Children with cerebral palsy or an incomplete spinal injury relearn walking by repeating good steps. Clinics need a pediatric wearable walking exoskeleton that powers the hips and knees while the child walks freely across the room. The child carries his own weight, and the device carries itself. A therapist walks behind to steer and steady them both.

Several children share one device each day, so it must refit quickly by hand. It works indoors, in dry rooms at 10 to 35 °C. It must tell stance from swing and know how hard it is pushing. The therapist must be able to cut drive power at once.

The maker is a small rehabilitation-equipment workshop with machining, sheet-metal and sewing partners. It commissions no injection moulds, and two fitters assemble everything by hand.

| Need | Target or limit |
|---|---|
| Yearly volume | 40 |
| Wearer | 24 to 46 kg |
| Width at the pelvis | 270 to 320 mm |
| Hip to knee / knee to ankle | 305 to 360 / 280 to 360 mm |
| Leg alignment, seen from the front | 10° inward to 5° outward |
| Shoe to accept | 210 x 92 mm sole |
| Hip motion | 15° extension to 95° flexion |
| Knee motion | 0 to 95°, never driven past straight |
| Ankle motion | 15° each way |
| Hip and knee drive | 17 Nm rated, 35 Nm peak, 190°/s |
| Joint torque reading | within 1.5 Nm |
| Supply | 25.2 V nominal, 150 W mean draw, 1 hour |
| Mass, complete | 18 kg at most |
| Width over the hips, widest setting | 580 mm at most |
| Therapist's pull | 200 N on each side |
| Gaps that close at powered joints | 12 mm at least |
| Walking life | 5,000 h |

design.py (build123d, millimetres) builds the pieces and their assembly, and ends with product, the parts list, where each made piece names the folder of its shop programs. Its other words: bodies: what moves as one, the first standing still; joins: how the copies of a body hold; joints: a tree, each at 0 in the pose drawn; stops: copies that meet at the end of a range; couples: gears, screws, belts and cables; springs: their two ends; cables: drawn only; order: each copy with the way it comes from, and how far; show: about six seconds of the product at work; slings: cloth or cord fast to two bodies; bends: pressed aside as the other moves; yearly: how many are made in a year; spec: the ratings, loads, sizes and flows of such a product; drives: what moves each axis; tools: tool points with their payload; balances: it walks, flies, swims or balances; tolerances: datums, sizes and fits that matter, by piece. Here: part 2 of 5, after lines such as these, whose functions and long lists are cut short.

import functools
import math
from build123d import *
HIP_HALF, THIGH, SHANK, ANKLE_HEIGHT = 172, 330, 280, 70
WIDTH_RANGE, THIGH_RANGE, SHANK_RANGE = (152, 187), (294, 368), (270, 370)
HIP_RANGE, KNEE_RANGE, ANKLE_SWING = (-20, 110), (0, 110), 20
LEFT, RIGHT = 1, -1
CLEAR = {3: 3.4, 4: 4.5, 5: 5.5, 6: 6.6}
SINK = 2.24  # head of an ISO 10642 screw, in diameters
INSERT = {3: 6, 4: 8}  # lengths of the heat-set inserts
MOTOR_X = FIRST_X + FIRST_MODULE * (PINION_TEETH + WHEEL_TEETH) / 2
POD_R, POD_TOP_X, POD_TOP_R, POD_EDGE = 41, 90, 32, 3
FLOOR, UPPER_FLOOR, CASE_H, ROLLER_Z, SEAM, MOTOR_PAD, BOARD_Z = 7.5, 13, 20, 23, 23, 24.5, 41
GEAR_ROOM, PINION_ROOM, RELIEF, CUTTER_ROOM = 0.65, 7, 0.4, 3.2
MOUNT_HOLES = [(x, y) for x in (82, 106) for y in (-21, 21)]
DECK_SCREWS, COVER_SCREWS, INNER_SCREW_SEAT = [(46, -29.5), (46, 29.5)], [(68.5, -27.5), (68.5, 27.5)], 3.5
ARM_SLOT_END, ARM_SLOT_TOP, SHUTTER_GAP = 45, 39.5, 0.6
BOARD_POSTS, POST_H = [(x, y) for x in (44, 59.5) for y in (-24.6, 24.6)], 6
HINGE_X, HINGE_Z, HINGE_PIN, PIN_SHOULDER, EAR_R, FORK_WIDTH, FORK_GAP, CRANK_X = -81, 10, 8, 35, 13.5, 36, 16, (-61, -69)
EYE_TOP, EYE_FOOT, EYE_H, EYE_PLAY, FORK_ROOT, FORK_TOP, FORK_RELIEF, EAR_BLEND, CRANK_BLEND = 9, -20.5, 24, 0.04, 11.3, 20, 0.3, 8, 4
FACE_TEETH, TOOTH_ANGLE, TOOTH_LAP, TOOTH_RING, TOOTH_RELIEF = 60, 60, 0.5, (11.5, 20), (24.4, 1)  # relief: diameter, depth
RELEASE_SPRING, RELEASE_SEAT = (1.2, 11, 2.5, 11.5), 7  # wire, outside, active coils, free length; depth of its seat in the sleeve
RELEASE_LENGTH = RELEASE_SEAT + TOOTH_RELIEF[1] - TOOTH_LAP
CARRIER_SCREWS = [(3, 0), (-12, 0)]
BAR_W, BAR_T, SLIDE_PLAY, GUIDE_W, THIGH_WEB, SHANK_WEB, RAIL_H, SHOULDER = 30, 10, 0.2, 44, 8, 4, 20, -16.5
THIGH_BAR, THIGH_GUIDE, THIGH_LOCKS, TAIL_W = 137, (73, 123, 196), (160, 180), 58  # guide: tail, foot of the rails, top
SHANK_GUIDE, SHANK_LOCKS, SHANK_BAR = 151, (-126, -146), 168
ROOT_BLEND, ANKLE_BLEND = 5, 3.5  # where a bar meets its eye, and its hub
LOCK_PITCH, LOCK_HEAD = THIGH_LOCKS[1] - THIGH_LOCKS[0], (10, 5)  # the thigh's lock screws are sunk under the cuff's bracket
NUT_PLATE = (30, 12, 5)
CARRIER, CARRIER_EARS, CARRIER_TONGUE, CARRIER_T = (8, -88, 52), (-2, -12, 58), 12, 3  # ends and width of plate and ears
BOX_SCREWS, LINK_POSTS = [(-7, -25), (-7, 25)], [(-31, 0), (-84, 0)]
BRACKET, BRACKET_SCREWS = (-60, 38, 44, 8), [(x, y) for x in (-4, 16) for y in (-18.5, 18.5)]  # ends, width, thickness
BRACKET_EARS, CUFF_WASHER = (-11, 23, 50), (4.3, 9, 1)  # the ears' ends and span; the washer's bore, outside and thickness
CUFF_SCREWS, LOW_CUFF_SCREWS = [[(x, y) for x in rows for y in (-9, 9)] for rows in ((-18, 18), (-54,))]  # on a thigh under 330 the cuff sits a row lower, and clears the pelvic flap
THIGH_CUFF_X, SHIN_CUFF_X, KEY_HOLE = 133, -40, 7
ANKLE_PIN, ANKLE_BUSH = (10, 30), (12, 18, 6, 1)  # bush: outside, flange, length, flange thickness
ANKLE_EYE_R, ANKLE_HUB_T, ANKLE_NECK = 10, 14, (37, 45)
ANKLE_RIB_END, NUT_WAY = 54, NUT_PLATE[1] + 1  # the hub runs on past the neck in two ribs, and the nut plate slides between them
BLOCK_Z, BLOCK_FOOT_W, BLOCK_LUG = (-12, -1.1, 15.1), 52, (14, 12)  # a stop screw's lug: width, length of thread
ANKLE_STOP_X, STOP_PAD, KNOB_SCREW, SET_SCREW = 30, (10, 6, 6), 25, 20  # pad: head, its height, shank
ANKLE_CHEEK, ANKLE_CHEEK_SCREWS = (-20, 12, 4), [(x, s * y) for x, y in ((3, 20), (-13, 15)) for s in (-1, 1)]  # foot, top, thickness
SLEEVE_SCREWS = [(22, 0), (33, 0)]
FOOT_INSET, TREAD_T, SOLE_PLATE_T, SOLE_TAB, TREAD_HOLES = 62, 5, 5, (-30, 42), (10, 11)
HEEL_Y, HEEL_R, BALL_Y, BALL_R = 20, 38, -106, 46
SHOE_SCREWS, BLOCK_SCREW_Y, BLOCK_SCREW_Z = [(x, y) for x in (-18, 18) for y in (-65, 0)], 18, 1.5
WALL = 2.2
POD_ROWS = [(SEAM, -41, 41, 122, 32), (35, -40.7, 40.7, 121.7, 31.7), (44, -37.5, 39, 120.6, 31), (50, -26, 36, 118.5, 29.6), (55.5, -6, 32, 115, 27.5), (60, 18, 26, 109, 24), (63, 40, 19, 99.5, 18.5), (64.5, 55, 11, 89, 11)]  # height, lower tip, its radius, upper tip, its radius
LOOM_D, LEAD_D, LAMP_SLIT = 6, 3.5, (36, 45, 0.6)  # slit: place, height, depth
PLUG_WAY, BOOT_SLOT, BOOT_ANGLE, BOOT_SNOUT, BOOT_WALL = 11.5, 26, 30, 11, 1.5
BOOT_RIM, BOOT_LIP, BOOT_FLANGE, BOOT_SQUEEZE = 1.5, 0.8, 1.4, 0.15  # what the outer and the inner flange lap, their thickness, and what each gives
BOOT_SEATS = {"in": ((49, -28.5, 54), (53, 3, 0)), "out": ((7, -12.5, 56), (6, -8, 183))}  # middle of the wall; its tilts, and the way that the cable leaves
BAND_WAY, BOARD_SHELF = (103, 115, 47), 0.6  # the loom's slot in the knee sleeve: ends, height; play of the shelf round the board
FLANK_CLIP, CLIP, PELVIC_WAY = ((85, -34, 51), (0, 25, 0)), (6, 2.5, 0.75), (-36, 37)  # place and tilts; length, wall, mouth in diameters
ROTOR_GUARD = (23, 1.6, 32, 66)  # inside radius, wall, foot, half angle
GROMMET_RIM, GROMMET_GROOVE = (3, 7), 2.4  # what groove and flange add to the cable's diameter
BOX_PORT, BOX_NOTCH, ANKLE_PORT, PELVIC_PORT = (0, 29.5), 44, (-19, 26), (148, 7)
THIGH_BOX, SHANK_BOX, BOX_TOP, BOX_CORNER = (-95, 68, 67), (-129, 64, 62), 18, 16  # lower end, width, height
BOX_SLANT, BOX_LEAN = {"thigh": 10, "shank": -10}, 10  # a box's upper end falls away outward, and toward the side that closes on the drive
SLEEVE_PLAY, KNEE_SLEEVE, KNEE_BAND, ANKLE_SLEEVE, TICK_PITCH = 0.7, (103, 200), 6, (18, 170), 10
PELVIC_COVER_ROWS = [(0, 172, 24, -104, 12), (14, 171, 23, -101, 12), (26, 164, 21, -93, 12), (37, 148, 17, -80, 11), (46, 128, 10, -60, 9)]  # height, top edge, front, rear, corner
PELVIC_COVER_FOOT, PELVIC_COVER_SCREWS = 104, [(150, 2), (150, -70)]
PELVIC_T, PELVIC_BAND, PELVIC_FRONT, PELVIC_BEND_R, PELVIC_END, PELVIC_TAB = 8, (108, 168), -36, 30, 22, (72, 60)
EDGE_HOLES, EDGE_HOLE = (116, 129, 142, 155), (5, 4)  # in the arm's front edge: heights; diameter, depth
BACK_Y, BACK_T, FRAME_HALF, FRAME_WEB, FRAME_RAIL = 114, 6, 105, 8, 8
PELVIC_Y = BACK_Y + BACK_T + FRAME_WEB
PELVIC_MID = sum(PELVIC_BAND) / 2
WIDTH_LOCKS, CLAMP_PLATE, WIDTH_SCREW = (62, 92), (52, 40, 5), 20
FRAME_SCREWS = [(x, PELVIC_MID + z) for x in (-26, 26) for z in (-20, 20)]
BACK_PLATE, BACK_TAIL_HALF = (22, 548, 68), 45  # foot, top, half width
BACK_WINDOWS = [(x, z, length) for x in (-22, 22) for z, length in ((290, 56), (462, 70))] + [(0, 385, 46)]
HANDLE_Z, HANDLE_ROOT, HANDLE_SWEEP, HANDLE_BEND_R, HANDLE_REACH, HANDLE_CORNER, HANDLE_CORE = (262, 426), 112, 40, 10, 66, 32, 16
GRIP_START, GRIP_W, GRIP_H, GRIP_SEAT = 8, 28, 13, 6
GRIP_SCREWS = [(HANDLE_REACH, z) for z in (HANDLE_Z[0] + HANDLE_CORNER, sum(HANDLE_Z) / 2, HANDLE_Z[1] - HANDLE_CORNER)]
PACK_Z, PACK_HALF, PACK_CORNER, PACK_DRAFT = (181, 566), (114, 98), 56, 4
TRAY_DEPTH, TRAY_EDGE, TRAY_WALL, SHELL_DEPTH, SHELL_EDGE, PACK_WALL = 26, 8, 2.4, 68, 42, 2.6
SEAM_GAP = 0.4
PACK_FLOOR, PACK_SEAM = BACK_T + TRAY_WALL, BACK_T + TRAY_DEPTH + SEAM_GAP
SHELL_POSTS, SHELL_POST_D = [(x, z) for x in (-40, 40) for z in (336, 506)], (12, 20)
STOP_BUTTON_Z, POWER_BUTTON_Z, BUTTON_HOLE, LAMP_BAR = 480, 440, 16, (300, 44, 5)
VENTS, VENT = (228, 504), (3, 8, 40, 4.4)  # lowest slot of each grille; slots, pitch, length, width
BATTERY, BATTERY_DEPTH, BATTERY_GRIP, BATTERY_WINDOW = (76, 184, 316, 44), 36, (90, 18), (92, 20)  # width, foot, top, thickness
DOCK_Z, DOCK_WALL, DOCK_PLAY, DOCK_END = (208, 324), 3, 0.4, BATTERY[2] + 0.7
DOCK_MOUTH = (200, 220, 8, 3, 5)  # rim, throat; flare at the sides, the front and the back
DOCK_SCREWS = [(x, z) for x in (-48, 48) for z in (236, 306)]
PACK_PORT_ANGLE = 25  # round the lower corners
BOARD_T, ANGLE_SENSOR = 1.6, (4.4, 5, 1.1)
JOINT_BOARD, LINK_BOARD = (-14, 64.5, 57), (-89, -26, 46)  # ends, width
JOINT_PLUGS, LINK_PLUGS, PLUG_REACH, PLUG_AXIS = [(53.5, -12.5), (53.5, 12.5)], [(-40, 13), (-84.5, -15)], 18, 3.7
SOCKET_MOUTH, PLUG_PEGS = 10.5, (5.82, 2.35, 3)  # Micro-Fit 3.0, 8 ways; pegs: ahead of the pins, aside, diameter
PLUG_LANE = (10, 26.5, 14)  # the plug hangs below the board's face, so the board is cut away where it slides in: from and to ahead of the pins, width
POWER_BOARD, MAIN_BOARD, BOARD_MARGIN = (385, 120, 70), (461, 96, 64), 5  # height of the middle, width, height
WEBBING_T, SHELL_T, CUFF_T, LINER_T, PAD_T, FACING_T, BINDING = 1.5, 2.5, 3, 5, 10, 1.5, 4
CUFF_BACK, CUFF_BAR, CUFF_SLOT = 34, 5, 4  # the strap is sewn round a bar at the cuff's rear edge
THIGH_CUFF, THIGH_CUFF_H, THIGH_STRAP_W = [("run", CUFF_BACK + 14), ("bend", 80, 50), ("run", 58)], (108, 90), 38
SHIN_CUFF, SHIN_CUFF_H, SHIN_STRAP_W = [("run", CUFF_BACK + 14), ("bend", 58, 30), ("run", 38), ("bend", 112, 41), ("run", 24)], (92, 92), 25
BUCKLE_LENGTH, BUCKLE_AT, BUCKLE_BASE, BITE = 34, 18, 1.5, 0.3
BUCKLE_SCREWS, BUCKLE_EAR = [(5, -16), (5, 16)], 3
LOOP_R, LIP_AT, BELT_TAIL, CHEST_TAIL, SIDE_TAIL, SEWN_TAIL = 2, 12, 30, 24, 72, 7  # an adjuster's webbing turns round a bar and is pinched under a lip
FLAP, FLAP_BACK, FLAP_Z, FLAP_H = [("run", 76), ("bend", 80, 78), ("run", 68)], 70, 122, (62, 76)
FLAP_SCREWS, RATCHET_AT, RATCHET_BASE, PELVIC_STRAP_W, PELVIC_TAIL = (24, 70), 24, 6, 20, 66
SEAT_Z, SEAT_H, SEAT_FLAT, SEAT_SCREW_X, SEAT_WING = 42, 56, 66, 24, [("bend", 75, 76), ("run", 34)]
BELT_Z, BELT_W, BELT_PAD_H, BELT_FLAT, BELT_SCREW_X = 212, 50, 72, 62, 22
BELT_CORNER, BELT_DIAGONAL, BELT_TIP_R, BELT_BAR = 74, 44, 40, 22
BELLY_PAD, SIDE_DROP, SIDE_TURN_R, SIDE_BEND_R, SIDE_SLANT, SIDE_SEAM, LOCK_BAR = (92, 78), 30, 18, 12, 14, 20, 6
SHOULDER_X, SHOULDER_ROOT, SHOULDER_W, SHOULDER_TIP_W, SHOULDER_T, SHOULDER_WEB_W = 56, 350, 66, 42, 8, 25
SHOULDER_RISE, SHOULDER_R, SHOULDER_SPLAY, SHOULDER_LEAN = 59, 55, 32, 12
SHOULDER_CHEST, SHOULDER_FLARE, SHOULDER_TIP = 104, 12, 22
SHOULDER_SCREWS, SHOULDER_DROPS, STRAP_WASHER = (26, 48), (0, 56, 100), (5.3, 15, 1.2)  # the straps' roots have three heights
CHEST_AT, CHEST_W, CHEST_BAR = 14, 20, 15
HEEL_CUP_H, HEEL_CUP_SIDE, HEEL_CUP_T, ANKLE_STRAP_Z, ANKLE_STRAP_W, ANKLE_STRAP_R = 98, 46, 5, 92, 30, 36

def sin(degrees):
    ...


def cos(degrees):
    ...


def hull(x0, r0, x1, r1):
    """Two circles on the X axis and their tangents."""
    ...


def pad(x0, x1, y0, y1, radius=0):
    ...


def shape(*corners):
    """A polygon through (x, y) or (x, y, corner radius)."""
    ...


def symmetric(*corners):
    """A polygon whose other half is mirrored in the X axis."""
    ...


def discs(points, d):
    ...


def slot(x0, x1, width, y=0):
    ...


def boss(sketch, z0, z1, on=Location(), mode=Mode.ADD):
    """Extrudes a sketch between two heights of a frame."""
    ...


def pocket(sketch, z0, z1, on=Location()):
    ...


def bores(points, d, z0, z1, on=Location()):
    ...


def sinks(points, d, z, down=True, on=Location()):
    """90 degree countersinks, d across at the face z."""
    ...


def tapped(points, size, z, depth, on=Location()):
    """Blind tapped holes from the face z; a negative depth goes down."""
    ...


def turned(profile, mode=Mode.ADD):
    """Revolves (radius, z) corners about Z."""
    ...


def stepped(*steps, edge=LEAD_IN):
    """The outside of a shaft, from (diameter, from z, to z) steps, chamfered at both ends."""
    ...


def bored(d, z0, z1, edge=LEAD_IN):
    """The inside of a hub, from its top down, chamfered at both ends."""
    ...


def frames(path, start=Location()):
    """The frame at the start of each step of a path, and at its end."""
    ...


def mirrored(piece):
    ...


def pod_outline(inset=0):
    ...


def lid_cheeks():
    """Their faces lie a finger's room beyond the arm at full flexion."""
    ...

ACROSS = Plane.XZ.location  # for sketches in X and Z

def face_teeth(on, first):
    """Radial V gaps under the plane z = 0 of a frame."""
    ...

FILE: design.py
def make_release_spring():
    """It lifts the sleeve out of the teeth with 30 N when the lever is undone."""
    wire, outside, *_ = RELEASE_SPRING
    return tube(outside - 2 * wire, outside, 0, RELEASE_LENGTH)


def board(outline, holes, plugs=(), mouth=1):
    """plugs: the flat loom sockets, whose pegs snap into the board; mouth: the way along X that they open."""
    ahead, aside, peg = PLUG_PEGS
    with BuildPart() as part:
        boss(outline, 0, BOARD_T)
        bores(holes, 3.2, 0, BOARD_T)
        for x, y in plugs:
            bores([(x + mouth * ahead, y + s * aside) for s in (-1, 1)], peg, 0, BOARD_T)
    return part.part


def board_blank(size, radius):
    return pad(*size[:2], -size[2] / 2, size[2] / 2, radius)


def joint_board_outline():
    near, far, width = PLUG_LANE
    with BuildSketch() as outline:
        add(board_blank(JOINT_BOARD, 5))
        for x, y in JOINT_PLUGS:
            add(pad(x - near, x - far, y - width / 2, y + width / 2, 1), mode=Mode.SUBTRACT)
    return outline.sketch


def thigh_board_outline():
    (near, far, width), (x, y) = PLUG_LANE, LINK_PLUGS[1]
    with BuildSketch() as outline:
        add(board_blank(LINK_BOARD, 3))
        add(pad(x + near, x + far, -LINK_BOARD[2], y + width / 2, 1), mode=Mode.SUBTRACT)
    return outline.sketch


def make_joint_board():
    return board(joint_board_outline(), BOARD_POSTS, JOINT_PLUGS, -1)


def make_thigh_board():
    return board(thigh_board_outline(), LINK_POSTS, LINK_PLUGS)


def make_shank_board():
    return board(board_blank(LINK_BOARD, 3), LINK_POSTS)


def corner_holes(size):
    return [(x * (size[1] / 2 - BOARD_MARGIN), y * (size[2] / 2 - BOARD_MARGIN)) for x in (-1, 1) for y in (-1, 1)]


def make_power_board():
    return board(pad(-POWER_BOARD[1] / 2, POWER_BOARD[1] / 2, -POWER_BOARD[2] / 2, POWER_BOARD[2] / 2, 3), corner_holes(POWER_BOARD))


def make_main_board():
    return board(pad(-MAIN_BOARD[1] / 2, MAIN_BOARD[1] / 2, -MAIN_BOARD[2] / 2, MAIN_BOARD[2] / 2, 3), corner_holes(MAIN_BOARD))


# Links. Thigh bar and shank guide lie about their hinge, the thigh guide about the knee, the shank bar about the ankle.

THIGH_SLOT = [THIGH_LOCKS[1] - THIGH_RANGE[0] - HINGE_X, THIGH_LOCKS[0] - THIGH_RANGE[1] - HINGE_X]
SHANK_SLOT = [SHANK_LOCKS[1] + HINGE_X + SHANK_RANGE[0], SHANK_LOCKS[0] + HINGE_X + SHANK_RANGE[1]]
LOCK_SLOT_W = 5.2


EYE_FACE = Plane((0, (FORK_GAP - EYE_PLAY) / 2, HINGE_Z), (1, 0, 0), (0, 1, 0)).location  # the toothed side


def eye_outline():
    half = (FORK_GAP - EYE_PLAY) / 2
    return symmetric((EYE_TOP, half, CUTTER_ROOM + 0.3), (EYE_FOOT, half, 2))


def hinge_eye(toothed):
    half, (relief, depth) = (FORK_GAP - EYE_PLAY) / 2, TOOTH_RELIEF
    boss(eye_outline(), 0, EYE_H)
    bores([(0, HINGE_Z)], HINGE_PIN + 0.03, -half, half, ACROSS)
    tapped(CARRIER_SCREWS, 3, EYE_H, -7)
    if toothed:
        bores([(0, 0)], TOOTH_RING[0], -depth, 0, EYE_FACE)
        revolve(EYE_FACE * Plane.XZ.location * pad(TOOTH_RING[1] / 2, relief / 2, -depth, depth), Axis.Z.located(EYE_FACE), mode=Mode.SUBTRACT)
        face_teeth(EYE_FACE, 0)


def make_thigh_bar(toothed=True):
    half = (FORK_GAP - EYE_PLAY) / 2
    with BuildPart() as part:
        boss(pad(2 * EYE_TOP, -THIGH_BAR, -BAR_W, BAR_W), 0, BAR_T)
        boss(eye_outline(), BAR_T, EYE_H)
        fillet(part.faces().filter_by(Plane.XY).sort_by(Axis.Z)[1].inner_wires()[0].edges(), ROOT_BLEND)
        boss(symmetric((-HINGE_PIN, half), (SHOULDER, half, CUTTER_ROOM), (SHOULDER, BAR_W / 2, 3), (-THIGH_BAR, BAR_W / 2, 4)), 0, EYE_H, mode=Mode.INTERSECT)
        hinge_eye(toothed)
        pocket(slot(*THIGH_SLOT, LOCK_SLOT_W), 0, BAR_T)
    return part.part


BRACKET_THREAD = 7


def guide_holes(locks, cuff_x, web):
    bores([(x, 0) for x in locks], CLEAR[5], -web, 0)
    tapped(BRACKET_SCREWS, 4, -web, BRACKET_THREAD, Pos(cuff_x, 0))


def make_thigh_guide():
    tail, foot, top = THIGH_GUIDE
    half = (BAR_W + SLIDE_PLAY) / 2
    with BuildPart() as part:
        boss(symmetric((tail, TAIL_W / 2, 8), (foot + 4, TAIL_W / 2, 8), (foot + 16, GUIDE_W / 2, 10), (top, GUIDE_W / 2, 3)), -THIGH_WEB, 0)
        boss(symmetric((foot, GUIDE_W / 2), (top, GUIDE_W / 2, 3)), 0, RAIL_H)
        pocket(pad(foot, top, -half, half), 0, RAIL_H)
        bores(MOUNT_HOLES, CLEAR[5], -THIGH_WEB, 0)
        sinks(MOUNT_HOLES, 5 * SINK, -THIGH_WEB, down=False)
        guide_holes(THIGH_LOCKS, THIGH_CUFF_X, THIGH_WEB)
        bores([(x, 0) for x in THIGH_LOCKS], LOCK_HEAD[0], -THIGH_WEB, LOCK_HEAD[1] - THIGH_WEB)
    return part.part


def make_shank_guide(toothed=True):
    half, eye = (BAR_W + SLIDE_PLAY) / 2, (FORK_GAP - EYE_PLAY) / 2
    plan = symmetric((-HINGE_PIN, eye), (SHOULDER, eye, CUTTER_ROOM), (SHOULDER, GUIDE_W / 2, 4), (-SHANK_GUIDE, GUIDE_W / 2, 4))
    with BuildPart() as part:
        boss(plan, -SHANK_WEB, RAIL_H)
        pocket(pad(SHOULDER, 0, -GUIDE_W, GUIDE_W), -SHANK_WEB, 0)
        pocket(pad(EYE_FOOT, -2 * SHANK_GUIDE, -half, half, CUTTER_ROOM), 0, RAIL_H)
        hinge_eye(toothed)
        guide_holes(SHANK_LOCKS, SHIN_CUFF_X, SHANK_WEB)
    return part.part


PAD_SEAT = STOP_PAD[2] - 0.02


def make_shank_bar():
    neck, flare = ANKLE_NECK
    with BuildPart() as part:
        boss(shape((0, 0), (SHANK_BAR, 0), (SHANK_BAR, BAR_T), (ANKLE_RIB_END, BAR_T, ANKLE_BLEND), (ANKLE_RIB_END, ANKLE_HUB_T), (0, ANKLE_HUB_T)), -BAR_W, BAR_W, ACROSS)
        boss(symmetric((0, ANKLE_EYE_R), (neck + 2, ANKLE_EYE_R, 8), (flare + 2, BAR_W / 2, 8), (SHANK_BAR, BAR_W / 2, 4)), 0, ANKLE_HUB_T, mode=Mode.INTERSECT)
        boss(discs([(0, 0)], 2 * ANKLE_EYE_R), 0, ANKLE_HUB_T)
        pocket(pad(neck, SHANK_BAR, -NUT_WAY / 2, NUT_WAY / 2, CUTTER_ROOM), BAR_T, ANKLE_HUB_T)
        bores([(0, 0)], ANKLE_BUSH[0], 0, ANKLE_HUB_T)
        pocket(slot(*SHANK_SLOT, LOCK_SLOT_W), 0, BAR_T)
        bores([(ANKLE_STOP_X, ANKLE_HUB_T / 2)], PAD_SEAT, -ANKLE_EYE_R, ANKLE_EYE_R, ACROSS)
        bores(SLEEVE_SCREWS, CLEAR[3], 0, ANKLE_HUB_T)
        sinks(SLEEVE_SCREWS, 3 * SINK, 0, down=False)
    return part.part


def plate_outline(size):
    return pad(-size[0] / 2, size[0] / 2, -size[1] / 2, size[1] / 2, 3)


def plate(size, holes, d):
    with BuildPart() as part:
        boss(plate_outline(size), 0, size[2])
        bores(holes, d, 0, size[2])
    return part.part


NUT_HOLES = [(-LOCK_PITCH / 2, 0), (LOCK_PITCH / 2, 0)]
CLAMP_HOLES = [(x - sum(WIDTH_LOCKS) / 2, 0) for x in WIDTH_LOCKS]


def make_nut_plate():
    return plate(NUT_PLATE, NUT_HOLES, 5)


def make_clamp_plate():
    return plate(CLAMP_PLATE, CLAMP_HOLES, CLEAR[6])


BRACKET_KEY_HOLE = (THIGH_LOCKS[0] - THIGH_CUFF_X, 0)


def bracket_outline():
    """Its ears leave metal round the countersinks."""
    (foot, top, width, _), (low, high, span) = BRACKET, BRACKET_EARS
    flare = span - width
    return symmetric((top, width / 2, 3), (high + flare, width / 2, 6), (high, span / 2, 6), (low, span / 2, 6), (low - flare, width / 2, 6), (foot, width / 2, 3))


def make_cuff_bracket():
    with BuildPart() as part:
        boss(bracket_outline(), 0, BRACKET[3])
        bores(CUFF_SCREWS + LOW_CUFF_SCREWS, 4, 0, BRACKET[3])
        bores([BRACKET_KEY_HOLE], KEY_HOLE, 0, BRACKET[3])
        bores(BRACKET_SCREWS, CLEAR[4], 0, BRACKET[3])
        sinks(BRACKET_SCREWS, 4 * SINK, BRACKET[3])
    return part.part


def carrier_outline():
    (top, foot, width), (ear_top, ear_foot, span), tongue = CARRIER, CARRIER_EARS, CARRIER_TONGUE / 2
    return symmetric((top, tongue, 3), (ear_top, tongue, 2), (ear_top, span / 2, 4), (ear_foot + 1, span / 2, 2), (ear_foot - 1, width / 2, 2), (foot, width / 2, 4))


def make_carrier():
    with BuildPart() as part:
        boss(carrier_outline(), 0, CARRIER_T)
        bores(CARRIER_SCREWS + BOX_SCREWS, CLEAR[3], 0, CARRIER_T)
        bores(LINK_POSTS, 3, 0, CARRIER_T)
    return part.part


BLOCK_FOOT = TREAD_T + SOLE_PLATE_T - ANKLE_HEIGHT
BLOCK_SCREWS = [(y, BLOCK_SCREW_Z) for y in (-BLOCK_SCREW_Y, BLOCK_SCREW_Y)]


PAD_FACE = ANKLE_EYE_R + STOP_PAD[1]
LUG_FACE = PAD_FACE + 1 + BLOCK_LUG[1]
# The stop screws stand square to the bar at each end of its swing; Z runs out along a screw
STOP_SCREWS = {s: Rot(0, 0, s * ANKLE_SWING) * Plane((ANKLE_STOP_X, 0, ANKLE_HUB_T / 2), (1, 0, 0), (0, s, 0)).location for s in (-1, 1)}


def swung(x, y, *radius):
    """A corner that is measured along and across the bar at the end of its swing."""
    return (x * cos(ANKLE_SWING) - y * sin(ANKLE_SWING), x * sin(ANKLE_SWING) + y * cos(ANKLE_SWING), *radius)


def make_ankle_block():
    reach, low, high, stem = ANKLE_EYE_R + 1.5, ANKLE_STOP_X - BLOCK_LUG[0] / 2, ANKLE_STOP_X + BLOCK_LUG[0] / 2, BLOCK_FOOT_W / 2
    waist = (stem - LUG_FACE * cos(ANKLE_SWING)) / sin(ANKLE_SWING)
    with BuildSketch() as swing:
        Circle(reach)
        add(symmetric(swung(0, reach), swung(low - 2, reach), swung(low - 2, PAD_FACE + 1, CUTTER_ROOM), swung(2 * high, PAD_FACE + 1)))
    with BuildPart() as part:
        boss(symmetric(swung(low, 0, 8), swung(high, PAD_FACE - 1, 2), swung(high, LUG_FACE, 2), swung(waist, LUG_FACE, 20), (BLOCK_FOOT, stem)), BLOCK_Z[0], BLOCK_Z[2])
        pocket(swing.sketch, *BLOCK_Z[1:])
        pocket(pad(ANKLE_CHEEK[0] - 2, BLOCK_FOOT + 18, 5 - stem, stem - 5, 5), BLOCK_Z[0] + 4, BLOCK_Z[2])
        bores([(0, 0)], ANKLE_PIN[0] - 0.02, *BLOCK_Z[:2])
        for on in STOP_SCREWS.values():
            bores([(0, 0)], 6, PAD_FACE, LUG_FACE, on)
        tapped(ANKLE_CHEEK_SCREWS, 4, BLOCK_Z[2], -9)
        tapped(BLOCK_SCREWS, 5, BLOCK_FOOT, 12.5, Plane.YZ.location)
    return part.part


def cheek_outline():
    return pad(*ANKLE_CHEEK[:2], -BLOCK_FOOT_W / 2, BLOCK_FOOT_W / 2, 5)


def make_ankle_cheek():
    """Shuts the block into a fork, so that the pin is held at both ends."""
    with BuildPart() as part:
        boss(cheek_outline(), 0, ANKLE_CHEEK[2])
        bores([(0, 0)], ANKLE_PIN[0] + 0.02, 0, ANKLE_CHEEK[2])
        bores(ANKLE_CHEEK_SCREWS, CLEAR[4], 0, ANKLE_CHEEK[2])
        sinks(ANKLE_CHEEK_SCREWS, 4 * SINK, ANKLE_CHEEK[2])
    return part.part


def sole_outline(more=0):
    return Rot(0, 0, 90) * hull(BALL_Y, BALL_R + more, HEEL_Y, HEEL_R + more)


TAB_SCREWS = [(FOOT_INSET + BLOCK_SCREW_Z, y) for y in (-BLOCK_SCREW_Y, BLOCK_SCREW_Y)]


def foot_outline():
    with BuildSketch() as outline:
        add(sole_outline())
        add(pad(0, FOOT_INSET + BLOCK_Z[2], *SOLE_TAB, 8))
        fillet(outline.vertices().filter_by(lambda v: HEEL_R / 2 < v.X < BALL_R and min(abs(v.Y - y) for y in SOLE_TAB) < 0.01), 8)
    return outline.sketch


def sole(thickness, shoe_holes, tab_holes):
    with BuildPart() as part:
        boss(foot_outline(), -thickness / 2, thickness / 2)
        bores(SHOE_SCREWS, shoe_holes, -thickness, thickness)
        bores(TAB_SCREWS, tab_holes, -thickness, thickness)
    return part.part


def make_foot_plate():
    return sole(SOLE_PLATE_T, CLEAR[4], CLEAR[5])


def make_tread():
    return sole(TREAD_T, *TREAD_HOLES)


# Covers, drawn for the left leg


def pebble(rows, wall=0):
    """A drive's cover, or with a wall the room inside it."""
    base, height = rows[0][0], rows[-1][0] - rows[0][0]
    sections = [Pos(0, 0, base + (z - base) * (1 - wall / height)) * hull(low + r0, r0 - wall, high - r1, r1 - wall) for z, low, r0, high, r1 in rows]
    with BuildPart() as part:
        loft(sections)
    return part.part


def trough(x0, x1, width, top, corner, lower_end=0):
    """A box on the link with round long edges, and a round lower end where a radius is given."""
    with BuildPart() as part:
        boss(shape((-width / 2, SEAM), (width / 2, SEAM), (width / 2, top, corner), (-width / 2, top, corner)), x0, x1, Plane.YZ.location)
        if lower_end:
            fillet(part.faces().sort_by(Axis.X)[0].edges().filter_by(lambda e: e.center().Z > SEAM + 1), lower_end)
    return part.part


def insert_bosses(points, size, z0, z1, d=9):
    boss(discs(points, d), z0, z1)
    bores(points, size + 1, z0, z0 + INSERT[size] + 3)


def ticks(places, width):
    """The length scale on a sleeve's front."""
    for x in places:
        pocket(pad(x - 0.5, x + 0.5, width / 2 - 0.6, width), SEAM + 10, SEAM + 18)


def cable_port(at, d, rim, z0, z1, on):
    """A grommet's seat, open to the cover's rim so that the cable lies in with its plug on."""
    hole = d + GROMMET_RIM[0]
    bores([at], hole, z0, z1, on)
    pocket(pad(at[0] - hole / 2 + 0.5, at[0] + hole / 2 - 0.5, rim, at[1]), z0, z1, on)


CLIP_FRAME = Pos(*FLANK_CLIP[0]) * Rot(*FLANK_CLIP[1])


def clip(frame, d):
    """An open ring that a loom snaps into. The loom runs along the frame's X, and the mouth looks to -Y."""
    length, wall, opening = CLIP
    on = frame * Plane.YZ.location * Rot(0, 0, 180)
    boss(discs([(0, 0)], d + 2 * wall), -length / 2, length / 2, on)
    bores([(0, 0)], d, -length / 2, length / 2, on)
    pocket(pad(0, d / 2 + wall + 1, -opening * d / 2, opening * d / 2), -length / 2, length / 2, on)


def rotor_guard():
    """A wall from the roof keeps the board's wires off the motor's bell."""
    radius, wall, foot, half = ROTOR_GUARD
    with BuildPart() as part:
        revolve(Pos(MOTOR_X, 0) * Rot(0, 0, 180 - half) * ACROSS * pad(radius, radius + wall, foot, POD_ROWS[-1][0]), Axis((MOTOR_X, 0, 0), (0, 0, 1)), 2 * half)
        add(pebble(POD_ROWS, WALL / 2), mode=Mode.INTERSECT)
    return part.part


def boot_outline(more=0):
    half = (BOOT_SLOT - PLUG_WAY) / 2
    return slot(-half, half, PLUG_WAY + 2 * more)


BOOT_PLATE = Rot(0, BOOT_ANGLE, 0)  # the cover's wall, in the boot's frame
BOOT_FRAMES = {name: Pos(*at) * Rot(*turn) for name, (at, turn) in BOOT_SEATS.items()}


def boot(d):
    """The cable runs along X, and +X is outside. It is slit down one side with a knife, to go round the cable; the slit is left out"""
    neck = WALL / 2 - BOOT_SQUEEZE
    with BuildPart() as part:
        boss(boot_outline(), -neck, neck, BOOT_PLATE)
        boss(boot_outline(BOOT_RIM), neck, neck + BOOT_FLANGE, BOOT_PLATE)
        boss(boot_outline(BOOT_LIP), -neck - BOOT_FLANGE, -neck, BOOT_PLATE)
        boss(discs([(0, 0)], d + 2 * BOOT_WALL), -BOOT_SNOUT, BOOT_SNOUT, Plane.YZ.location)
        bores([(0, 0)], d, -BOOT_SLOT, BOOT_SLOT, Plane.YZ.location)
    return part.part


def make_loom_boot():
    return boot(LOOM_D)


def make_lead_boot():
    return boot(LEAD_D)


def boot_seat(on):
    """A flat piece of wall round a slot, on a skirt that joins it to the curved shell."""
    boss(boot_outline(BOOT_RIM + 1.5), -1.5 * WALL, WALL / 2, on)
    pocket(boot_outline(BOOT_RIM + 0.3), WALL / 2, 2 * WALL, on)
    pocket(boot_outline(BOOT_LIP + 0.5), -3 * WALL, -WALL / 2, on)
    pocket(boot_outline(), -WALL, WALL, on)


def board_shelf():
    """Fills the gap between wall and board, over the slot that the arm sweeps."""
    with BuildPart() as part:
        boss(pad(-POD_R, ARM_SLOT_END, -POD_R, POD_R), ARM_SLOT_TOP, BOARD_Z + BOARD_T / 2)
        add(pebble(POD_ROWS, WALL / 2), mode=Mode.INTERSECT)
        for outline in (board_blank(JOINT_BOARD, 5), lid_cheeks()):
            for face in outline.faces():
                pocket(offset(face, BOARD_SHELF, mode=Mode.PRIVATE), ARM_SLOT_TOP, BOARD_Z + BOARD_T)
    return part.part


def drive_cover_details():
    """The loom passes the motor outside the cover, and comes in beside the board's plugs."""
    for x, y in COVER_SCREWS:
        boss(pad(x - 3, x + 3, y, y + math.copysign(5.5, y)), SEAM, SEAM + 11)
    insert_bosses(COVER_SCREWS, 3, SEAM, SEAM + 11)
    add([rotor_guard(), board_shelf()])
    pocket(pad(-2 * POD_R, ARM_SLOT_END, -2 * POD_R, 2 * POD_R), SEAM, ARM_SLOT_TOP)
    for on in BOOT_FRAMES.values():
        boot_seat(on)
    x, z, depth = LAMP_SLIT
    with BuildPart(mode=Mode.SUBTRACT):  # blind, so the lamp shines through a thin skin
        boss(slot(x - 9, x + 9, 1.5, z), -POD_R, -25, ACROSS)
        add(pebble(POD_ROWS, depth), mode=Mode.SUBTRACT)
    clip(CLIP_FRAME, LOOM_D)


@functools.cache
def make_left_hip_cover():
    with BuildPart() as part:
        add(pebble(POD_ROWS))
        add(pebble(POD_ROWS, WALL), mode=Mode.SUBTRACT)
        drive_cover_details()
    return part.part


@functools.cache
def make_left_knee_cover():
    width, top, corner = THIGH_BOX[1] - 2 * (WALL + SLEEVE_PLAY), THIGH_BOX[2] - WALL - SLEEVE_PLAY, BOX_CORNER - WALL
    with BuildPart() as part:
        add(trough(KNEE_SLEEVE[0] + 1, KNEE_SLEEVE[1], width, top, corner))
        add(trough(KNEE_SLEEVE[0], KNEE_SLEEVE[0] + KNEE_BAND, THIGH_BOX[1] - 2, THIGH_BOX[2] - 1, BOX_CORNER, lower_end=3))
        add(trough(KNEE_SLEEVE[0] + WALL + 1, KNEE_SLEEVE[1], width - 2 * WALL, top - WALL, corner - WALL), mode=Mode.SUBTRACT)
        pocket(slot(*BAND_WAY[:2], PLUG_WAY, BAND_WAY[2]), width / 2 - 2 * WALL, width, ACROSS)
        add(pebble(POD_ROWS))  # its end stays whole, between the motor and the loom's slack
        add(pebble(POD_ROWS, WALL), mode=Mode.SUBTRACT)
        drive_cover_details()
        ticks([THIGH_RANGE[0] + HINGE_X + THIGH_BOX[0] + 6 + k * TICK_PITCH for k in range(-1, 7)], width)
    return part.part


def box_end(which):
    """The frame of a box's upper end, at its base: Y runs up the face and Z out of it."""
    return Pos(BOX_TOP, 0, SEAM) * Rot(0, 0, BOX_SLANT[which]) * Rot(0, -BOX_LEAN, 0) * Plane.YZ.location


def box_form(which, size, wall=0):
    """A link's box, or with a wall the room inside it."""
    end, width, top = size
    with BuildPart() as part:
        boss(pad(end, 2 * BOX_TOP, wall - width / 2, width / 2 - wall), SEAM, top - wall)
        split(bisect_by=Plane(box_end(which)).offset(-wall), keep=Keep.BOTTOM)
        fillet(part.edges().filter_by(lambda e: e.center().Z > SEAM + 1 and e.center().X > end + 1), BOX_CORNER - wall)
    return part.part


def link_box(which, size, cable, lip=0):
    (end, width, top), ledge, notch, face = size, EYE_H + CARRIER_T, FORK_WIDTH / 2 + 2, box_end(which)
    with BuildPart() as part:
        add(box_form(which, size))
        if lip:
            add(trough(end, end + 5, width + 2 * lip, top + lip, BOX_CORNER + lip))
        with BuildPart(mode=Mode.SUBTRACT):
            add(box_form(which, size, WALL))
            for x, y in BOX_SCREWS:  # ledges that carry the inserts
                pocket(pad(x - 5.5, 2 * BOX_TOP, math.copysign(notch, y), math.copysign(width, y)), ledge, ledge + 11)
        bores(BOX_SCREWS, 4, ledge, ledge + 9)
        boss(discs([BOX_PORT], cable + GROMMET_RIM[1] + 3), -3 * WALL, 0, face)  # a flat seat for the grommet
        bores([BOX_PORT], cable + GROMMET_RIM[1] + 0.5, -4 * WALL, -WALL, face)
        pocket(pad(0, 2 * BOX_TOP, -notch, notch), SEAM, BOX_NOTCH)  # room for the output arm
        cable_port(BOX_PORT, cable, 0, -WALL, 0, face)
        pocket(pad(-cable / 2 - GROMMET_RIM[1] / 2, cable / 2 + GROMMET_RIM[1] / 2, BOX_PORT[1] - 10, BOX_PORT[1]), -4 * WALL, -WALL, face)
    return part.part

@functools.cache
def make_left_thigh_cover():
    return link_box("thigh", THIGH_BOX, LOOM_D)


@functools.cache
def make_left_shank_cover():
    return link_box("shank", SHANK_BOX, LEAD_D, lip=1.5)


@functools.cache
def make_left_ankle_cover():
    width, top, corner = SHANK_BOX[1] - 2 * (WALL + SLEEVE_PLAY), SHANK_BOX[2] - WALL - SLEEVE_PLAY, BOX_CORNER - WALL
    foot, head = ANKLE_SLEEVE
    side = lambda wall: shape((foot + wall, SEAM), (head, SEAM), (head, top - wall), (foot + 36 + wall / 2, top - wall, 40), (foot + wall, SEAM + 16 - wall, 10))
    with BuildPart() as part:
        for wall, mode in ((0, Mode.ADD), (WALL, Mode.SUBTRACT)):
            with BuildPart(mode=mode):
                add(trough(foot, head, width - 2 * wall, top - wall + 0.01, corner - wall))
                boss(side(wall), -width, width, ACROSS, Mode.INTERSECT)
        boss(pad(foot + 1, ANKLE_NECK[0], -7, 7), SEAM, SEAM + 10)
        boss(pad(foot, ANKLE_NECK[0], -7, 7), ANKLE_HUB_T, SEAM)
        bores(SLEEVE_SCREWS, 4, ANKLE_HUB_T, ANKLE_HUB_T + 10)
        cable_port(ANKLE_PORT, LEAD_D, SEAM, foot, foot + 6, Plane.YZ.location)
        ticks([SHANK_RANGE[0] + HINGE_X + SHANK_BOX[0] + k * TICK_PITCH for k in range(11)], width)
    return part.part


@functools.cache
def make_left_pelvic_cover():
    height = PELVIC_COVER_ROWS[-1][0]
    with BuildPart() as part:
        for wall, mode in ((0, Mode.ADD), (WALL, Mode.SUBTRACT)):
            loft([Pos(0, 0, z * (1 - wall / height)) * pad(PELVIC_COVER_FOOT + wall, top - wall, rear + wall, front - wall, corner - wall) for z, top, front, rear, corner in PELVIC_COVER_ROWS], mode=mode)
        for x, y in PELVIC_COVER_SCREWS:
            boss(pad(x - 5, PELVIC_COVER_ROWS[1][1] - 1, y - 5, y + 5, 2), 0, 11)
        bores(PELVIC_COVER_SCREWS, 4, 0, 11)
        pocket(pod_outline(-0.6), 0, 2 * height)
        for k in range(3):  # vent
            pocket(slot(133, 139, 2.5, 22 + 5 * k), -PELVIC_COVER_ROWS[0][2] - 1, -10, ACROSS)
        cable_port(PELVIC_PORT, LOOM_D, 0, 90, 110, ACROSS)
        pocket(slot(PELVIC_WAY[0], -POD_TOP_R + 6, LOOM_D + 3, PELVIC_WAY[1]), PELVIC_COVER_FOOT - 1, PELVIC_COVER_FOOT + WALL + 1, Plane.YZ.location)  # the loom goes out to the drive
    return part.part


def make_right_hip_cover():
    return mirrored(make_left_hip_cover())


def make_right_knee_cover():
    return mirrored(make_left_knee_cover())


def make_right_thigh_cover():
    return mirrored(make_left_thigh_cover())


def make_right_shank_cover():
    return mirrored(make_left_shank_cover())


def make_right_ankle_cover():
    return mirrored(make_left_ankle_cover())


def make_right_pelvic_cover():
    return mirrored(make_left_pelvic_cover())


# Pelvis and backpack. They lie on the back plate's face: X across, Y up from the hip axis, Z rearward.

PELVIC_PATH = [("run", PELVIC_Y - PELVIC_BEND_R), ("bend", 90, PELVIC_BEND_R + PELVIC_T), ("run", HIP_HALF - PELVIC_T - PELVIC_BEND_R - PELVIC_END)]
WIDTH_SLOT = [HIP_HALF - PELVIC_T - PELVIC_BEND_R - x + width - HIP_HALF for x, width in zip(WIDTH_LOCKS, WIDTH_RANGE[::-1])]
PELVIC_MOUNTS = [(y, x) for x, y in MOUNT_HOLES]
PELVIC_COVER_HOLES = [(-y, x) for x, y in PELVIC_COVER_SCREWS]
FLAP_HOLES = [(FLAP_BACK - x, FLAP_Z) for x in FLAP_SCREWS]


def pelvic_side():
    (low, high), (foot, width) = PELVIC_BAND, PELVIC_TAB
    return shape((PELVIC_PATH[0][1], low), (PELVIC_PATH[0][1], high), (PELVIC_FRONT, high, 6), (PELVIC_FRONT, low - 6, 10), (-width / 2, foot, 10), (width / 2, foot, 10), (width / 2 + 14, low, 12))


def pelvic_back():
    with BuildSketch() as sketch:
        add(shape((0, PELVIC_BAND[0]), (PELVIC_PATH[2][1], PELVIC_BAND[0], 4), (PELVIC_PATH[2][1], PELVIC_BAND[1], 4), (0, PELVIC_BAND[1])))
        add(slot(*WIDTH_SLOT, 6.4, PELVIC_MID), mode=Mode.SUBTRACT)
    return sketch.sketch


@functools.cache
def make_right_pelvic_arm():
    """Lies about the hip axis: X rearward, Y up, Z inward."""
    _, corner, back, _ = frames(PELVIC_PATH)
    with BuildPart() as part:
        boss(pelvic_side(), 0, PELVIC_T)
        revolve(corner * Plane.YZ.location * pad(*PELVIC_BAND, 0, PELVIC_T), Axis((0, 0, PELVIC_PATH[1][2]), (0, -1, 0)).located(corner), 90)
        boss(pelvic_back(), 0, PELVIC_T, back)
        for holes, size in ((PELVIC_MOUNTS, 5), (PELVIC_COVER_HOLES, 3)):
            bores(holes, CLEAR[size], 0, PELVIC_T)
            sinks(holes, size * SINK, PELVIC_T)
        bores(FLAP_HOLES, 4, 0, PELVIC_T)
        bores([(z, PELVIC_T / 2) for z in EDGE_HOLES], EDGE_HOLE[0], PELVIC_FRONT, PELVIC_FRONT + EDGE_HOLE[1], Plane.YZ.location)
    return part.part


def make_left_pelvic_arm():
    return mirrored(make_right_pelvic_arm())


WIDTH_HOLES = [(s * x, PELVIC_MID) for s in (-1, 1) for x in WIDTH_LOCKS]


def make_pelvic_frame():
    low, high = PELVIC_BAND[0] - 0.25, PELVIC_BAND[1] + 0.25
    with BuildPart() as part:
        boss(pad(-FRAME_HALF, FRAME_HALF, PELVIC_BAND[0] - FRAME_RAIL, PELVIC_BAND[1] + FRAME_RAIL, 5), 0, FRAME_WEB + PELVIC_T - 1)
        pocket(pad(-FRAME_HALF, FRAME_HALF, low, high), FRAME_WEB, FRAME_WEB + PELVIC_T)
        bores(WIDTH_HOLES + FRAME_SCREWS, 6, 0, FRAME_WEB)
    return part.part


HANDLE_PATH = [("run", HANDLE_ROOT), ("bend", HANDLE_SWEEP, HANDLE_BEND_R + BACK_T)]
HANDLE_MID = sum(HANDLE_Z) / 2
WINGS = [Pos(0, HANDLE_MID) * Rot(0, 0, turn) * frames(HANDLE_PATH)[-1] * Pos(0, -HANDLE_MID) for turn in (0, 180)]
BOARD_HOLES = [(x, y + size[0]) for size in (POWER_BOARD, MAIN_BOARD) for x, y in corner_holes(size)]
SEAT_HOLES, BELT_HOLES = [[(s * x, z) for s in (-1, 1)] for x, z in ((SEAT_SCREW_X, SEAT_Z), (BELT_SCREW_X, BELT_Z))]
SHOULDER_HOLES = [(s * SHOULDER_X, SHOULDER_ROOT + x) for s in (-1, 1) for x in SHOULDER_SCREWS]
ANCHOR_HOLES = [(x, z - drop) for drop in SHOULDER_DROPS for x, z in SHOULDER_HOLES]


def handle_loop(width, start=0):
    with BuildSketch() as sketch:
        for grow, mode in ((width / 2, Mode.ADD), (-width / 2, Mode.SUBTRACT)):
            low, high, reach = HANDLE_Z[0] - grow, HANDLE_Z[1] + grow, HANDLE_REACH + grow
            add(shape((start, low), (reach, low, HANDLE_CORNER + grow), (reach, high, HANDLE_CORNER + grow), (start, high)), mode=mode)
    return sketch.sketch


def back_plate_middle():
    (foot, top, half), core = BACK_PLATE, HANDLE_CORE / 2
    spokes = [c for z in HANDLE_Z for c in ((half, z - core - 12, 10), (HANDLE_ROOT - 12, z - core), (HANDLE_ROOT, z - core), (HANDLE_ROOT, z + core), (HANDLE_ROOT - 12, z + core), (half, z + core + 12, 10))]
    side = [(BACK_TAIL_HALF, foot, 15), (BACK_TAIL_HALF, PELVIC_BAND[0] - 20, 30), (half, PELVIC_MID, 30), *spokes, (half, top, 30)]
    with BuildSketch() as sketch:
        add(shape(*side, *[(-c[0], *c[1:]) for c in side[::-1]]))
        for x, z, length in BACK_WINDOWS:
            add(pad(x - 13, x + 13, z - length / 2, z + length / 2, 12), mode=Mode.SUBTRACT)
    return sketch.sketch


def make_back_plate():
    with BuildPart() as part:
        boss(back_plate_middle(), 0, BACK_T)
        for turn, wing in zip((0, 180), WINGS):
            root = Pos(0, HANDLE_MID) * Rot(0, 0, turn) * Pos(HANDLE_ROOT, -HANDLE_MID)
            for z in HANDLE_Z:
                revolve(root * Plane.YZ.location * pad(z - HANDLE_CORE / 2, z + HANDLE_CORE / 2, 0, BACK_T), Axis((0, 0, HANDLE_PATH[1][2]), (0, -1, 0)).located(root), HANDLE_SWEEP)
            boss(handle_loop(HANDLE_CORE), 0, BACK_T, wing)
            bores(GRIP_SCREWS, CLEAR[4], 0, BACK_T, wing)
        for holes, size in ((FRAME_SCREWS, 6), (SHELL_POSTS + DOCK_SCREWS, 4)):
            bores(holes, CLEAR[size], 0, BACK_T)
            sinks(holes, size * SINK, 0, down=False)
        bores(BOARD_HOLES, 3, 0, BACK_T)
        bores(SEAT_HOLES, 4, 0, BACK_T)
        bores(BELT_HOLES + ANCHOR_HOLES, 5, 0, BACK_T)
    return part.part


POST_PROFILE = stepped((STRAP_WASHER[1], 0, PAD_T + FACING_T)), bored(CLEAR[5], 0, PAD_T + FACING_T)


def make_strap_post():
    """Carries a shoulder strap's screw through the back pad."""
    with BuildPart() as part:
        turned(POST_PROFILE[0] + POST_PROFILE[1])
    return part.part


def grip_half(screw_side):
    """Half a handle: it lies on its parting face, grooved for the back plate's loop."""
    with BuildPart() as part:
        boss(handle_loop(GRIP_W, GRIP_START), 0.2, GRIP_H)
        fillet(part.edges().group_by(Axis.Z)[-1].filter_by(lambda e: e.center().X > GRIP_START + 1), 9)
        pocket(handle_loop(HANDLE_CORE + 0.6), 0, BACK_T / 2)
        if screw_side:
            bores(GRIP_SCREWS, CLEAR[4], 0, GRIP_H)
            bores(GRIP_SCREWS, 8, GRIP_H - GRIP_SEAT, GRIP_H)
        else:
            bores(GRIP_SCREWS, 5, 0, BACK_T / 2 + INSERT[4] + 0.5)
    return part.part


def make_handle_back():
    return grip_half(True)


def make_handle_grip():
    return grip_half(False)


def pack_outline(inset=0):
    with BuildSketch() as sketch:
        add(shape(*[(s * half, z, PACK_CORNER) for s, half, z in ((-1, PACK_HALF[0], PACK_Z[0]), (1, PACK_HALF[0], PACK_Z[0]), (1, PACK_HALF[1], PACK_Z[1]), (-1, PACK_HALF[1], PACK_Z[1]))]))
        if inset:
            offset(amount=-inset)
    return sketch.sketch


def pack_dome(depth, edge, wall=0, below=0):
    """Half the backpack on its rim, or with a wall the tool that it is formed over."""
    height = depth - wall
    with BuildPart() as part:
        loft([Pos(0, 0, z) * pack_outline(wall / cos(PACK_DRAFT) + z * sin(PACK_DRAFT) / cos(PACK_DRAFT)) for z in (-below, height)], ruled=True)
        fillet(part.edges().group_by(Axis.Z)[-1], edge - wall)
    return part.part


PACK_TAPER = math.atan2(PACK_HALF[0] - PACK_HALF[1], PACK_Z[1] - PACK_Z[0])
PACK_CORNER_AT = (PACK_HALF[0] - PACK_CORNER / math.tan(math.pi / 4 - PACK_TAPER / 2), PACK_Z[0] + PACK_CORNER)
# The looms' grommets are clamped between tray and shell; Z points out
PACK_PORTS = {s: Pos(s * PACK_CORNER_AT[0], PACK_CORNER_AT[1]) * Rot(0, 0, s * PACK_PORT_ANGLE) * ACROSS * Pos(0, -SEAM_GAP / 2, PACK_CORNER - PACK_WALL / 2) for s in (-1, 1)}


def loom_ports():
    for port in PACK_PORTS.values():
        bores([(0, 0)], LOOM_D + GROMMET_RIM[0], -PACK_WALL - 1, PACK_WALL + 1, port)


TRAY_HOLES = {CLEAR[3]: BOARD_HOLES, CLEAR[4]: SHELL_POSTS + DOCK_SCREWS}


def make_pack_tray():
    with BuildPart() as part:
        add(pack_dome(TRAY_DEPTH, TRAY_EDGE))
        add(pack_dome(TRAY_DEPTH, TRAY_EDGE, TRAY_WALL), mode=Mode.SUBTRACT)
        for d, holes in TRAY_HOLES.items():
            bores(holes, d, 0, TRAY_DEPTH)
        loom_ports()
    return part.part


def shell_openings():
    with BuildSketch() as sketch:
        add(pad(-BATTERY_WINDOW[0] / 2, BATTERY_WINDOW[0] / 2, PACK_Z[0] - 20, PACK_Z[0] + BATTERY_WINDOW[1], 8))
        add(discs([(0, STOP_BUTTON_Z), (0, POWER_BUTTON_Z)], BUTTON_HOLE + 0.2))
        add(Pos(0, LAMP_BAR[0]) * Rot(0, 0, 90) * slot(-LAMP_BAR[1] / 2, LAMP_BAR[1] / 2, LAMP_BAR[2] + 0.2))
        count, pitch, length, width = VENT
        for z in VENTS:
            for k in range(count):
                add(slot(-length / 2, length / 2, width, z + k * pitch))
    return sketch.sketch


def make_pack_shell():
    with BuildPart() as part:
        add(pack_dome(SHELL_DEPTH, SHELL_EDGE))
        add(pack_dome(SHELL_DEPTH, SHELL_EDGE, PACK_WALL), mode=Mode.SUBTRACT)
        pocket(shell_openings(), 0, SHELL_DEPTH)
        loom_ports()
    return part.part


SHELL_POST_H = PACK_SEAM + SHELL_DEPTH - PACK_WALL - PACK_FLOOR


def make_shell_post():
    r, foot = SHELL_POST_D[0] / 2, SHELL_POST_D[1] / 2
    with BuildPart() as part:
        turned([(2.5, 0), (r, 0), (r, SHELL_POST_H - 12), (foot, SHELL_POST_H - 2), (foot, SHELL_POST_H), (3.5, SHELL_POST_H), (3.5, 16), (2.5, 14)])
    return part.part


CATCH_Z, CATCH_W, CATCH_H = DOCK_MOUTH[1] + 4, 16, 1.8
CATCH_BRIDGE = (DOCK_MOUTH[1] - 8, CATCH_Z + 20, 7)  # the dock's back is thicker where the battery hangs on it: ends, thickness
SOCKET = (30, 12, 14)
SOCKET_AT = Plane((0, DOCK_END, BATTERY_DEPTH + BATTERY[3] / 2), (1, 0, 0), (0, 1, 0)).location


def make_battery_dock():
    half, front, back = BATTERY[0] / 2 + DOCK_PLAY, BATTERY_DEPTH - DOCK_PLAY, BATTERY_DEPTH + BATTERY[3] + DOCK_PLAY
    middle, (rim, throat, aside, ahead, behind) = BATTERY_DEPTH + BATTERY[3] / 2, DOCK_MOUTH
    funnel = lambda lip, wall: [ACROSS * Pos(0, 0, -z) * pad(-half - k * aside - w, half + k * aside + w, front - k * ahead - w, back + k * behind + w, 3 + w) for z, k, w in ((rim, 1, lip), (throat, 0, wall))]
    with BuildPart() as part:
        boss(pad(-half - DOCK_WALL, half + DOCK_WALL, *DOCK_Z), PACK_FLOOR, back + DOCK_WALL)
        fillet(part.edges().filter_by(Axis.Y).group_by(Axis.Z)[-1], 6)
        low, high, thick = CATCH_BRIDGE
        boss(shape((-half - DOCK_WALL, back - 6), (half + DOCK_WALL, back - 6), (half + DOCK_WALL, back + thick, 6), (-half - DOCK_WALL, back + thick, 6)), -high, -low, ACROSS)
        for x, z in DOCK_SCREWS:
            boss(pad(x - 7, x + 7, z - 7, z + 7, 2), PACK_FLOOR, PACK_FLOOR + 12)
        bores(DOCK_SCREWS, 5, PACK_FLOOR, PACK_FLOOR + 12)
        pocket(pad(-half, half, *DOCK_Z), PACK_FLOOR, front - DOCK_WALL)
        loft(funnel(1.5, DOCK_WALL - 0.2))  # as wide as the shell's window
        loft(funnel(0, 0), mode=Mode.SUBTRACT)
        pocket(pad(-half, half, front, back, 3), -throat, -DOCK_END, ACROSS)
        pocket(pad(-SOCKET[0] / 2 - 0.1, SOCKET[0] / 2 + 0.1, middle - SOCKET[1] / 2 - 0.1, middle + SOCKET[1] / 2 + 0.1), -DOCK_END, -DOCK_Z[1], ACROSS)
        pocket(pad(-CATCH_W / 2 - 1, CATCH_W / 2 + 1, CATCH_Z, CATCH_Z + 10), back, back + thick)  # the battery's catch snaps in here
        pocket(pad(-24, 24, CATCH_Z + 22, BATTERY[2] - 12, 8), PACK_FLOOR, back + DOCK_WALL)
    return part.part


# Cuffs and harness. Each band is cut flat and formed along its path; the body's side is up.


def lengthened(path, first=0, last=0):
    """The same path with longer end runs."""
    path = [list(step) for step in path]
    path[0][1] += first
    path[-1][1] += last
    return [tuple(step) for step in path]


def narrowed(path, width):
    return [*path[:-1], (*path[-1][:2], width)]


def girth(cuff, extra, corners, behind, tail):
    """A strap's path from its buckle on the cuff, round the leg, through the slot at the cuff's rear edge and back onto itself."""
    (far, near), loop = corners, CUFF_T / 2 + 0.1
    used = [("run", cuff[2][1] - BUCKLE_AT), *[(*step[:2], step[2] + BUCKLE_BASE) if step[0] == "bend" else step for step in cuff[3:]]]
    used = lengthened(used, last=BINDING + 1) + [("bend", 180 - sum(s[1] for s in cuff if s[0] == "bend"), extra)]
    x, _, inward = frames(used, frames(cuff)[2] * Pos(BUCKLE_AT, 0, -BUCKLE_BASE))[-1].position
    back = CUFF_BACK - behind
    return used + [("run", x - back - far), ("bend", 90, far), ("run", inward + 0.1 - far - near), ("bend", 90, near), ("run", CUFF_BAR - back - near), ("bend", 180, loop), ("run", tail)]


BANDS = {}
CUFF_HOLES = [(CUFF_BACK + y, x) for x, y in CUFF_SCREWS]
LINER_START = CUFF_BAR + CUFF_SLOT + 1
for name, path, height, strap, loop, keys, buckle_holes in (
    ("thigh", THIGH_CUFF, THIGH_CUFF_H, THIGH_STRAP_W, (28, (56, 48), 83, 21), THIGH_LOCKS, [(2, *p, 3) for p in BUCKLE_SCREWS]),
    ("shin", SHIN_CUFF, SHIN_CUFF_H, SHIN_STRAP_W, (40, (42, 28), 61, 15), (), [(2, BUCKLE_AT - 10, 0, CLEAR[4])]),
):
    key_holes = [(CUFF_BACK, s * (x - THIGH_CUFF_X)) for x in keys for s in (-1, 1)]  # the key reaches the thigh's lock screws through these
    shell_holes = [(0, *p, CLEAR[4]) for p in CUFF_HOLES] + [(0, *p, KEY_HOLE) for p in key_holes] + [(0, CUFF_BAR + CUFF_SLOT / 2, 0, CUFF_SLOT, strap + 2)] + buckle_holes
    liner_holes = [(0, x - LINER_START, y, d) for holes, d in ((CUFF_HOLES, CUFF_WASHER[1] + 1), (key_holes, 9)) for x, y in holes] + [(*hole[:3], 9) for hole in buckle_holes]
    BANDS[f"{name}_cuff"] = dict(path=narrowed(path, height[1]), width=height[0], thickness=CUFF_T, tips=(12, 20), holes=shell_holes)
    BANDS[f"{name}_liner"] = dict(path=narrowed(lengthened(path, -LINER_START, BINDING), height[1] + 2 * BINDING), width=height[0] + 2 * BINDING, thickness=LINER_T, lift=CUFF_T, tips=(14, 24), holes=liner_holes)
    BANDS[f"{name}_strap"] = dict(path=girth(path, *loop), width=strap, thickness=WEBBING_T, lift=-WEBBING_T, seams=[(2, 2), (2, 6)] * (name == "thigh"))

flap_end = frames(FLAP, Pos(-FLAP_BACK, 0, PELVIC_T - HIP_HALF))[-1].position
strap_turn, strap_lead = 90 - FLAP[1][1], FLAP[2][1] - RATCHET_AT + BINDING + 1
strap_gap = -2 * (flap_end.Z + (BINDING + 1) * cos(strap_turn) + 40 * sin(strap_turn))
seat_path = [*SEAT_WING[::-1], ("run", 2 * SEAT_FLAT), *SEAT_WING]

SHOULDER_TUCK = math.degrees(math.atan2(sin(SHOULDER_LEAN), cos(SHOULDER_LEAN) * cos(SHOULDER_FLARE)))  # brings the tip upright
over_shoulder = lambda side: [("run", SHOULDER_RISE), ("bend", 90, SHOULDER_R), ("turn", -side * SHOULDER_SPLAY, SHOULDER_R), ("bend", 90 - SHOULDER_LEAN, SHOULDER_R + 8), ("run", SHOULDER_CHEST)]
shoulder_path = lambda grow, side: [*over_shoulder(side), ("turn", -side * SHOULDER_FLARE, SHOULDER_R), ("run", SHOULDER_T + 2, SHOULDER_W - 8 + grow), ("bend", SHOULDER_TUCK, 30), ("run", SHOULDER_TIP, SHOULDER_TIP_W + grow)]
adjuster = lambda tail: [("bend", -210, LOOP_R), ("run", 6.2), ("bend", 30, 2 * LOOP_R), ("run", tail)]  # round a bar, and back to lie on the strap's outside
webbing_path = lambda side: [*lengthened([step[: 2 if step[0] == "run" else 3] for step in shoulder_path(0, side)], last=-LOCK_BAR), *adjuster(SEWN_TAIL)]
shoulder_root = lambda side: Pos(side * SHOULDER_X, SHOULDER_ROOT, PAD_T + FACING_T) * Rot(0, 0, 90)
shoulder = frames(shoulder_path(0, LEFT), shoulder_root(LEFT))

# The belt's slanted fronts lie under the ladder locks at the shoulder straps' tips
tip = Plane(shoulder[-1] * Pos(0, 0, WEBBING_T + FACING_T))
belt_yaw = math.degrees(math.asin(-tip.z_dir.X))
belt_corner = frames([("run", BELT_FLAT), ("bend", 90, BELT_CORNER), ("bend", 90 - belt_yaw, BELT_CORNER)])[-1].position
belt_side = [("bend", 90, BELT_CORNER), ("run", (tip.origin - belt_corner).dot(tip.z_dir) / tip.z_dir.Z), ("bend", 90 - belt_yaw, BELT_CORNER), ("run", BELT_DIAGONAL)]
belt_path = [*belt_side[::-1], ("run", 2 * BELT_FLAT), *belt_side]
BELT_FRONT = frames([("run", BELT_FLAT), *belt_side, ("bend", belt_yaw, BELT_TIP_R)])[-1].position
belt_end = [("bend", belt_yaw, BELT_TIP_R), ("run", BELT_FRONT.X - BELT_BAR), *adjuster(BELT_TAIL)]


def side_strap(side):
    """From its loose tail through the ladder lock, down, and back along the belt, where it is sewn on."""
    way_back = [("run", SIDE_DROP), ("turn", -side * (90 - math.degrees(math.acos(-tip.x_dir.Y))), SIDE_TURN_R), ("bend", 90 - belt_yaw + SIDE_SLANT, SIDE_BEND_R)]
    onto_belt = [("bend", -SIDE_SLANT, SIDE_BEND_R), ("run", SIDE_SEAM)]
    start = frames(shoulder_path(0, side), shoulder_root(side))[-1] * Pos(LOCK_BAR, 0)
    gap = abs(frames(way_back + onto_belt, start)[-1].position.X) - BELT_FLAT - BELT_CORNER - WEBBING_T
    return [*adjuster(SIDE_TAIL)[::-1], *way_back, ("run", gap / sin(SIDE_SLANT)), *onto_belt]


# The chest strap runs level from its buckle onto the shoulder webbing
web = Plane(shoulder[4] * Pos(CHEST_AT, 0, -WEBBING_T))
chest_bend = math.degrees(math.asin(-web.z_dir.X))
CHEST_END = Plane(web.origin, Vector(1, 0, 0) - web.z_dir * web.z_dir.X, web.z_dir).location
CHEST_SIDE = [("bend", chest_bend, 30), ("run", SHOULDER_W / 2 + SHOULDER_WEB_W / 2)]
chest_corner = CHEST_END * Pos(SHOULDER_WEB_W / 2, 0) * frames(CHEST_SIDE)[-1].inverse()
CHEST = chest_corner * Pos(-chest_corner.position.X, 0)

flank = math.degrees(math.asin((BALL_R - HEEL_R) / (HEEL_Y - BALL_Y)))
arch = lambda half, radius, leg: [("run", leg), ("bend", 90, radius), ("run", 2 * (half - radius)), ("bend", 90, radius), ("run", leg)]
cup_mouth = HEEL_R * cos(flank) + HEEL_CUP_SIDE * sin(flank)
back_holes = lambda foot, key: [(0, z - foot, x, STRAP_WASHER[1] + 0.5) for x, z in ANCHOR_HOLES] + [(0, z - foot, x, key) for x, z in SHELL_POSTS]  # the key reaches the backpack's screws
anchor_holes = lambda d: [(0, x, 0, d) for x in SHOULDER_SCREWS]
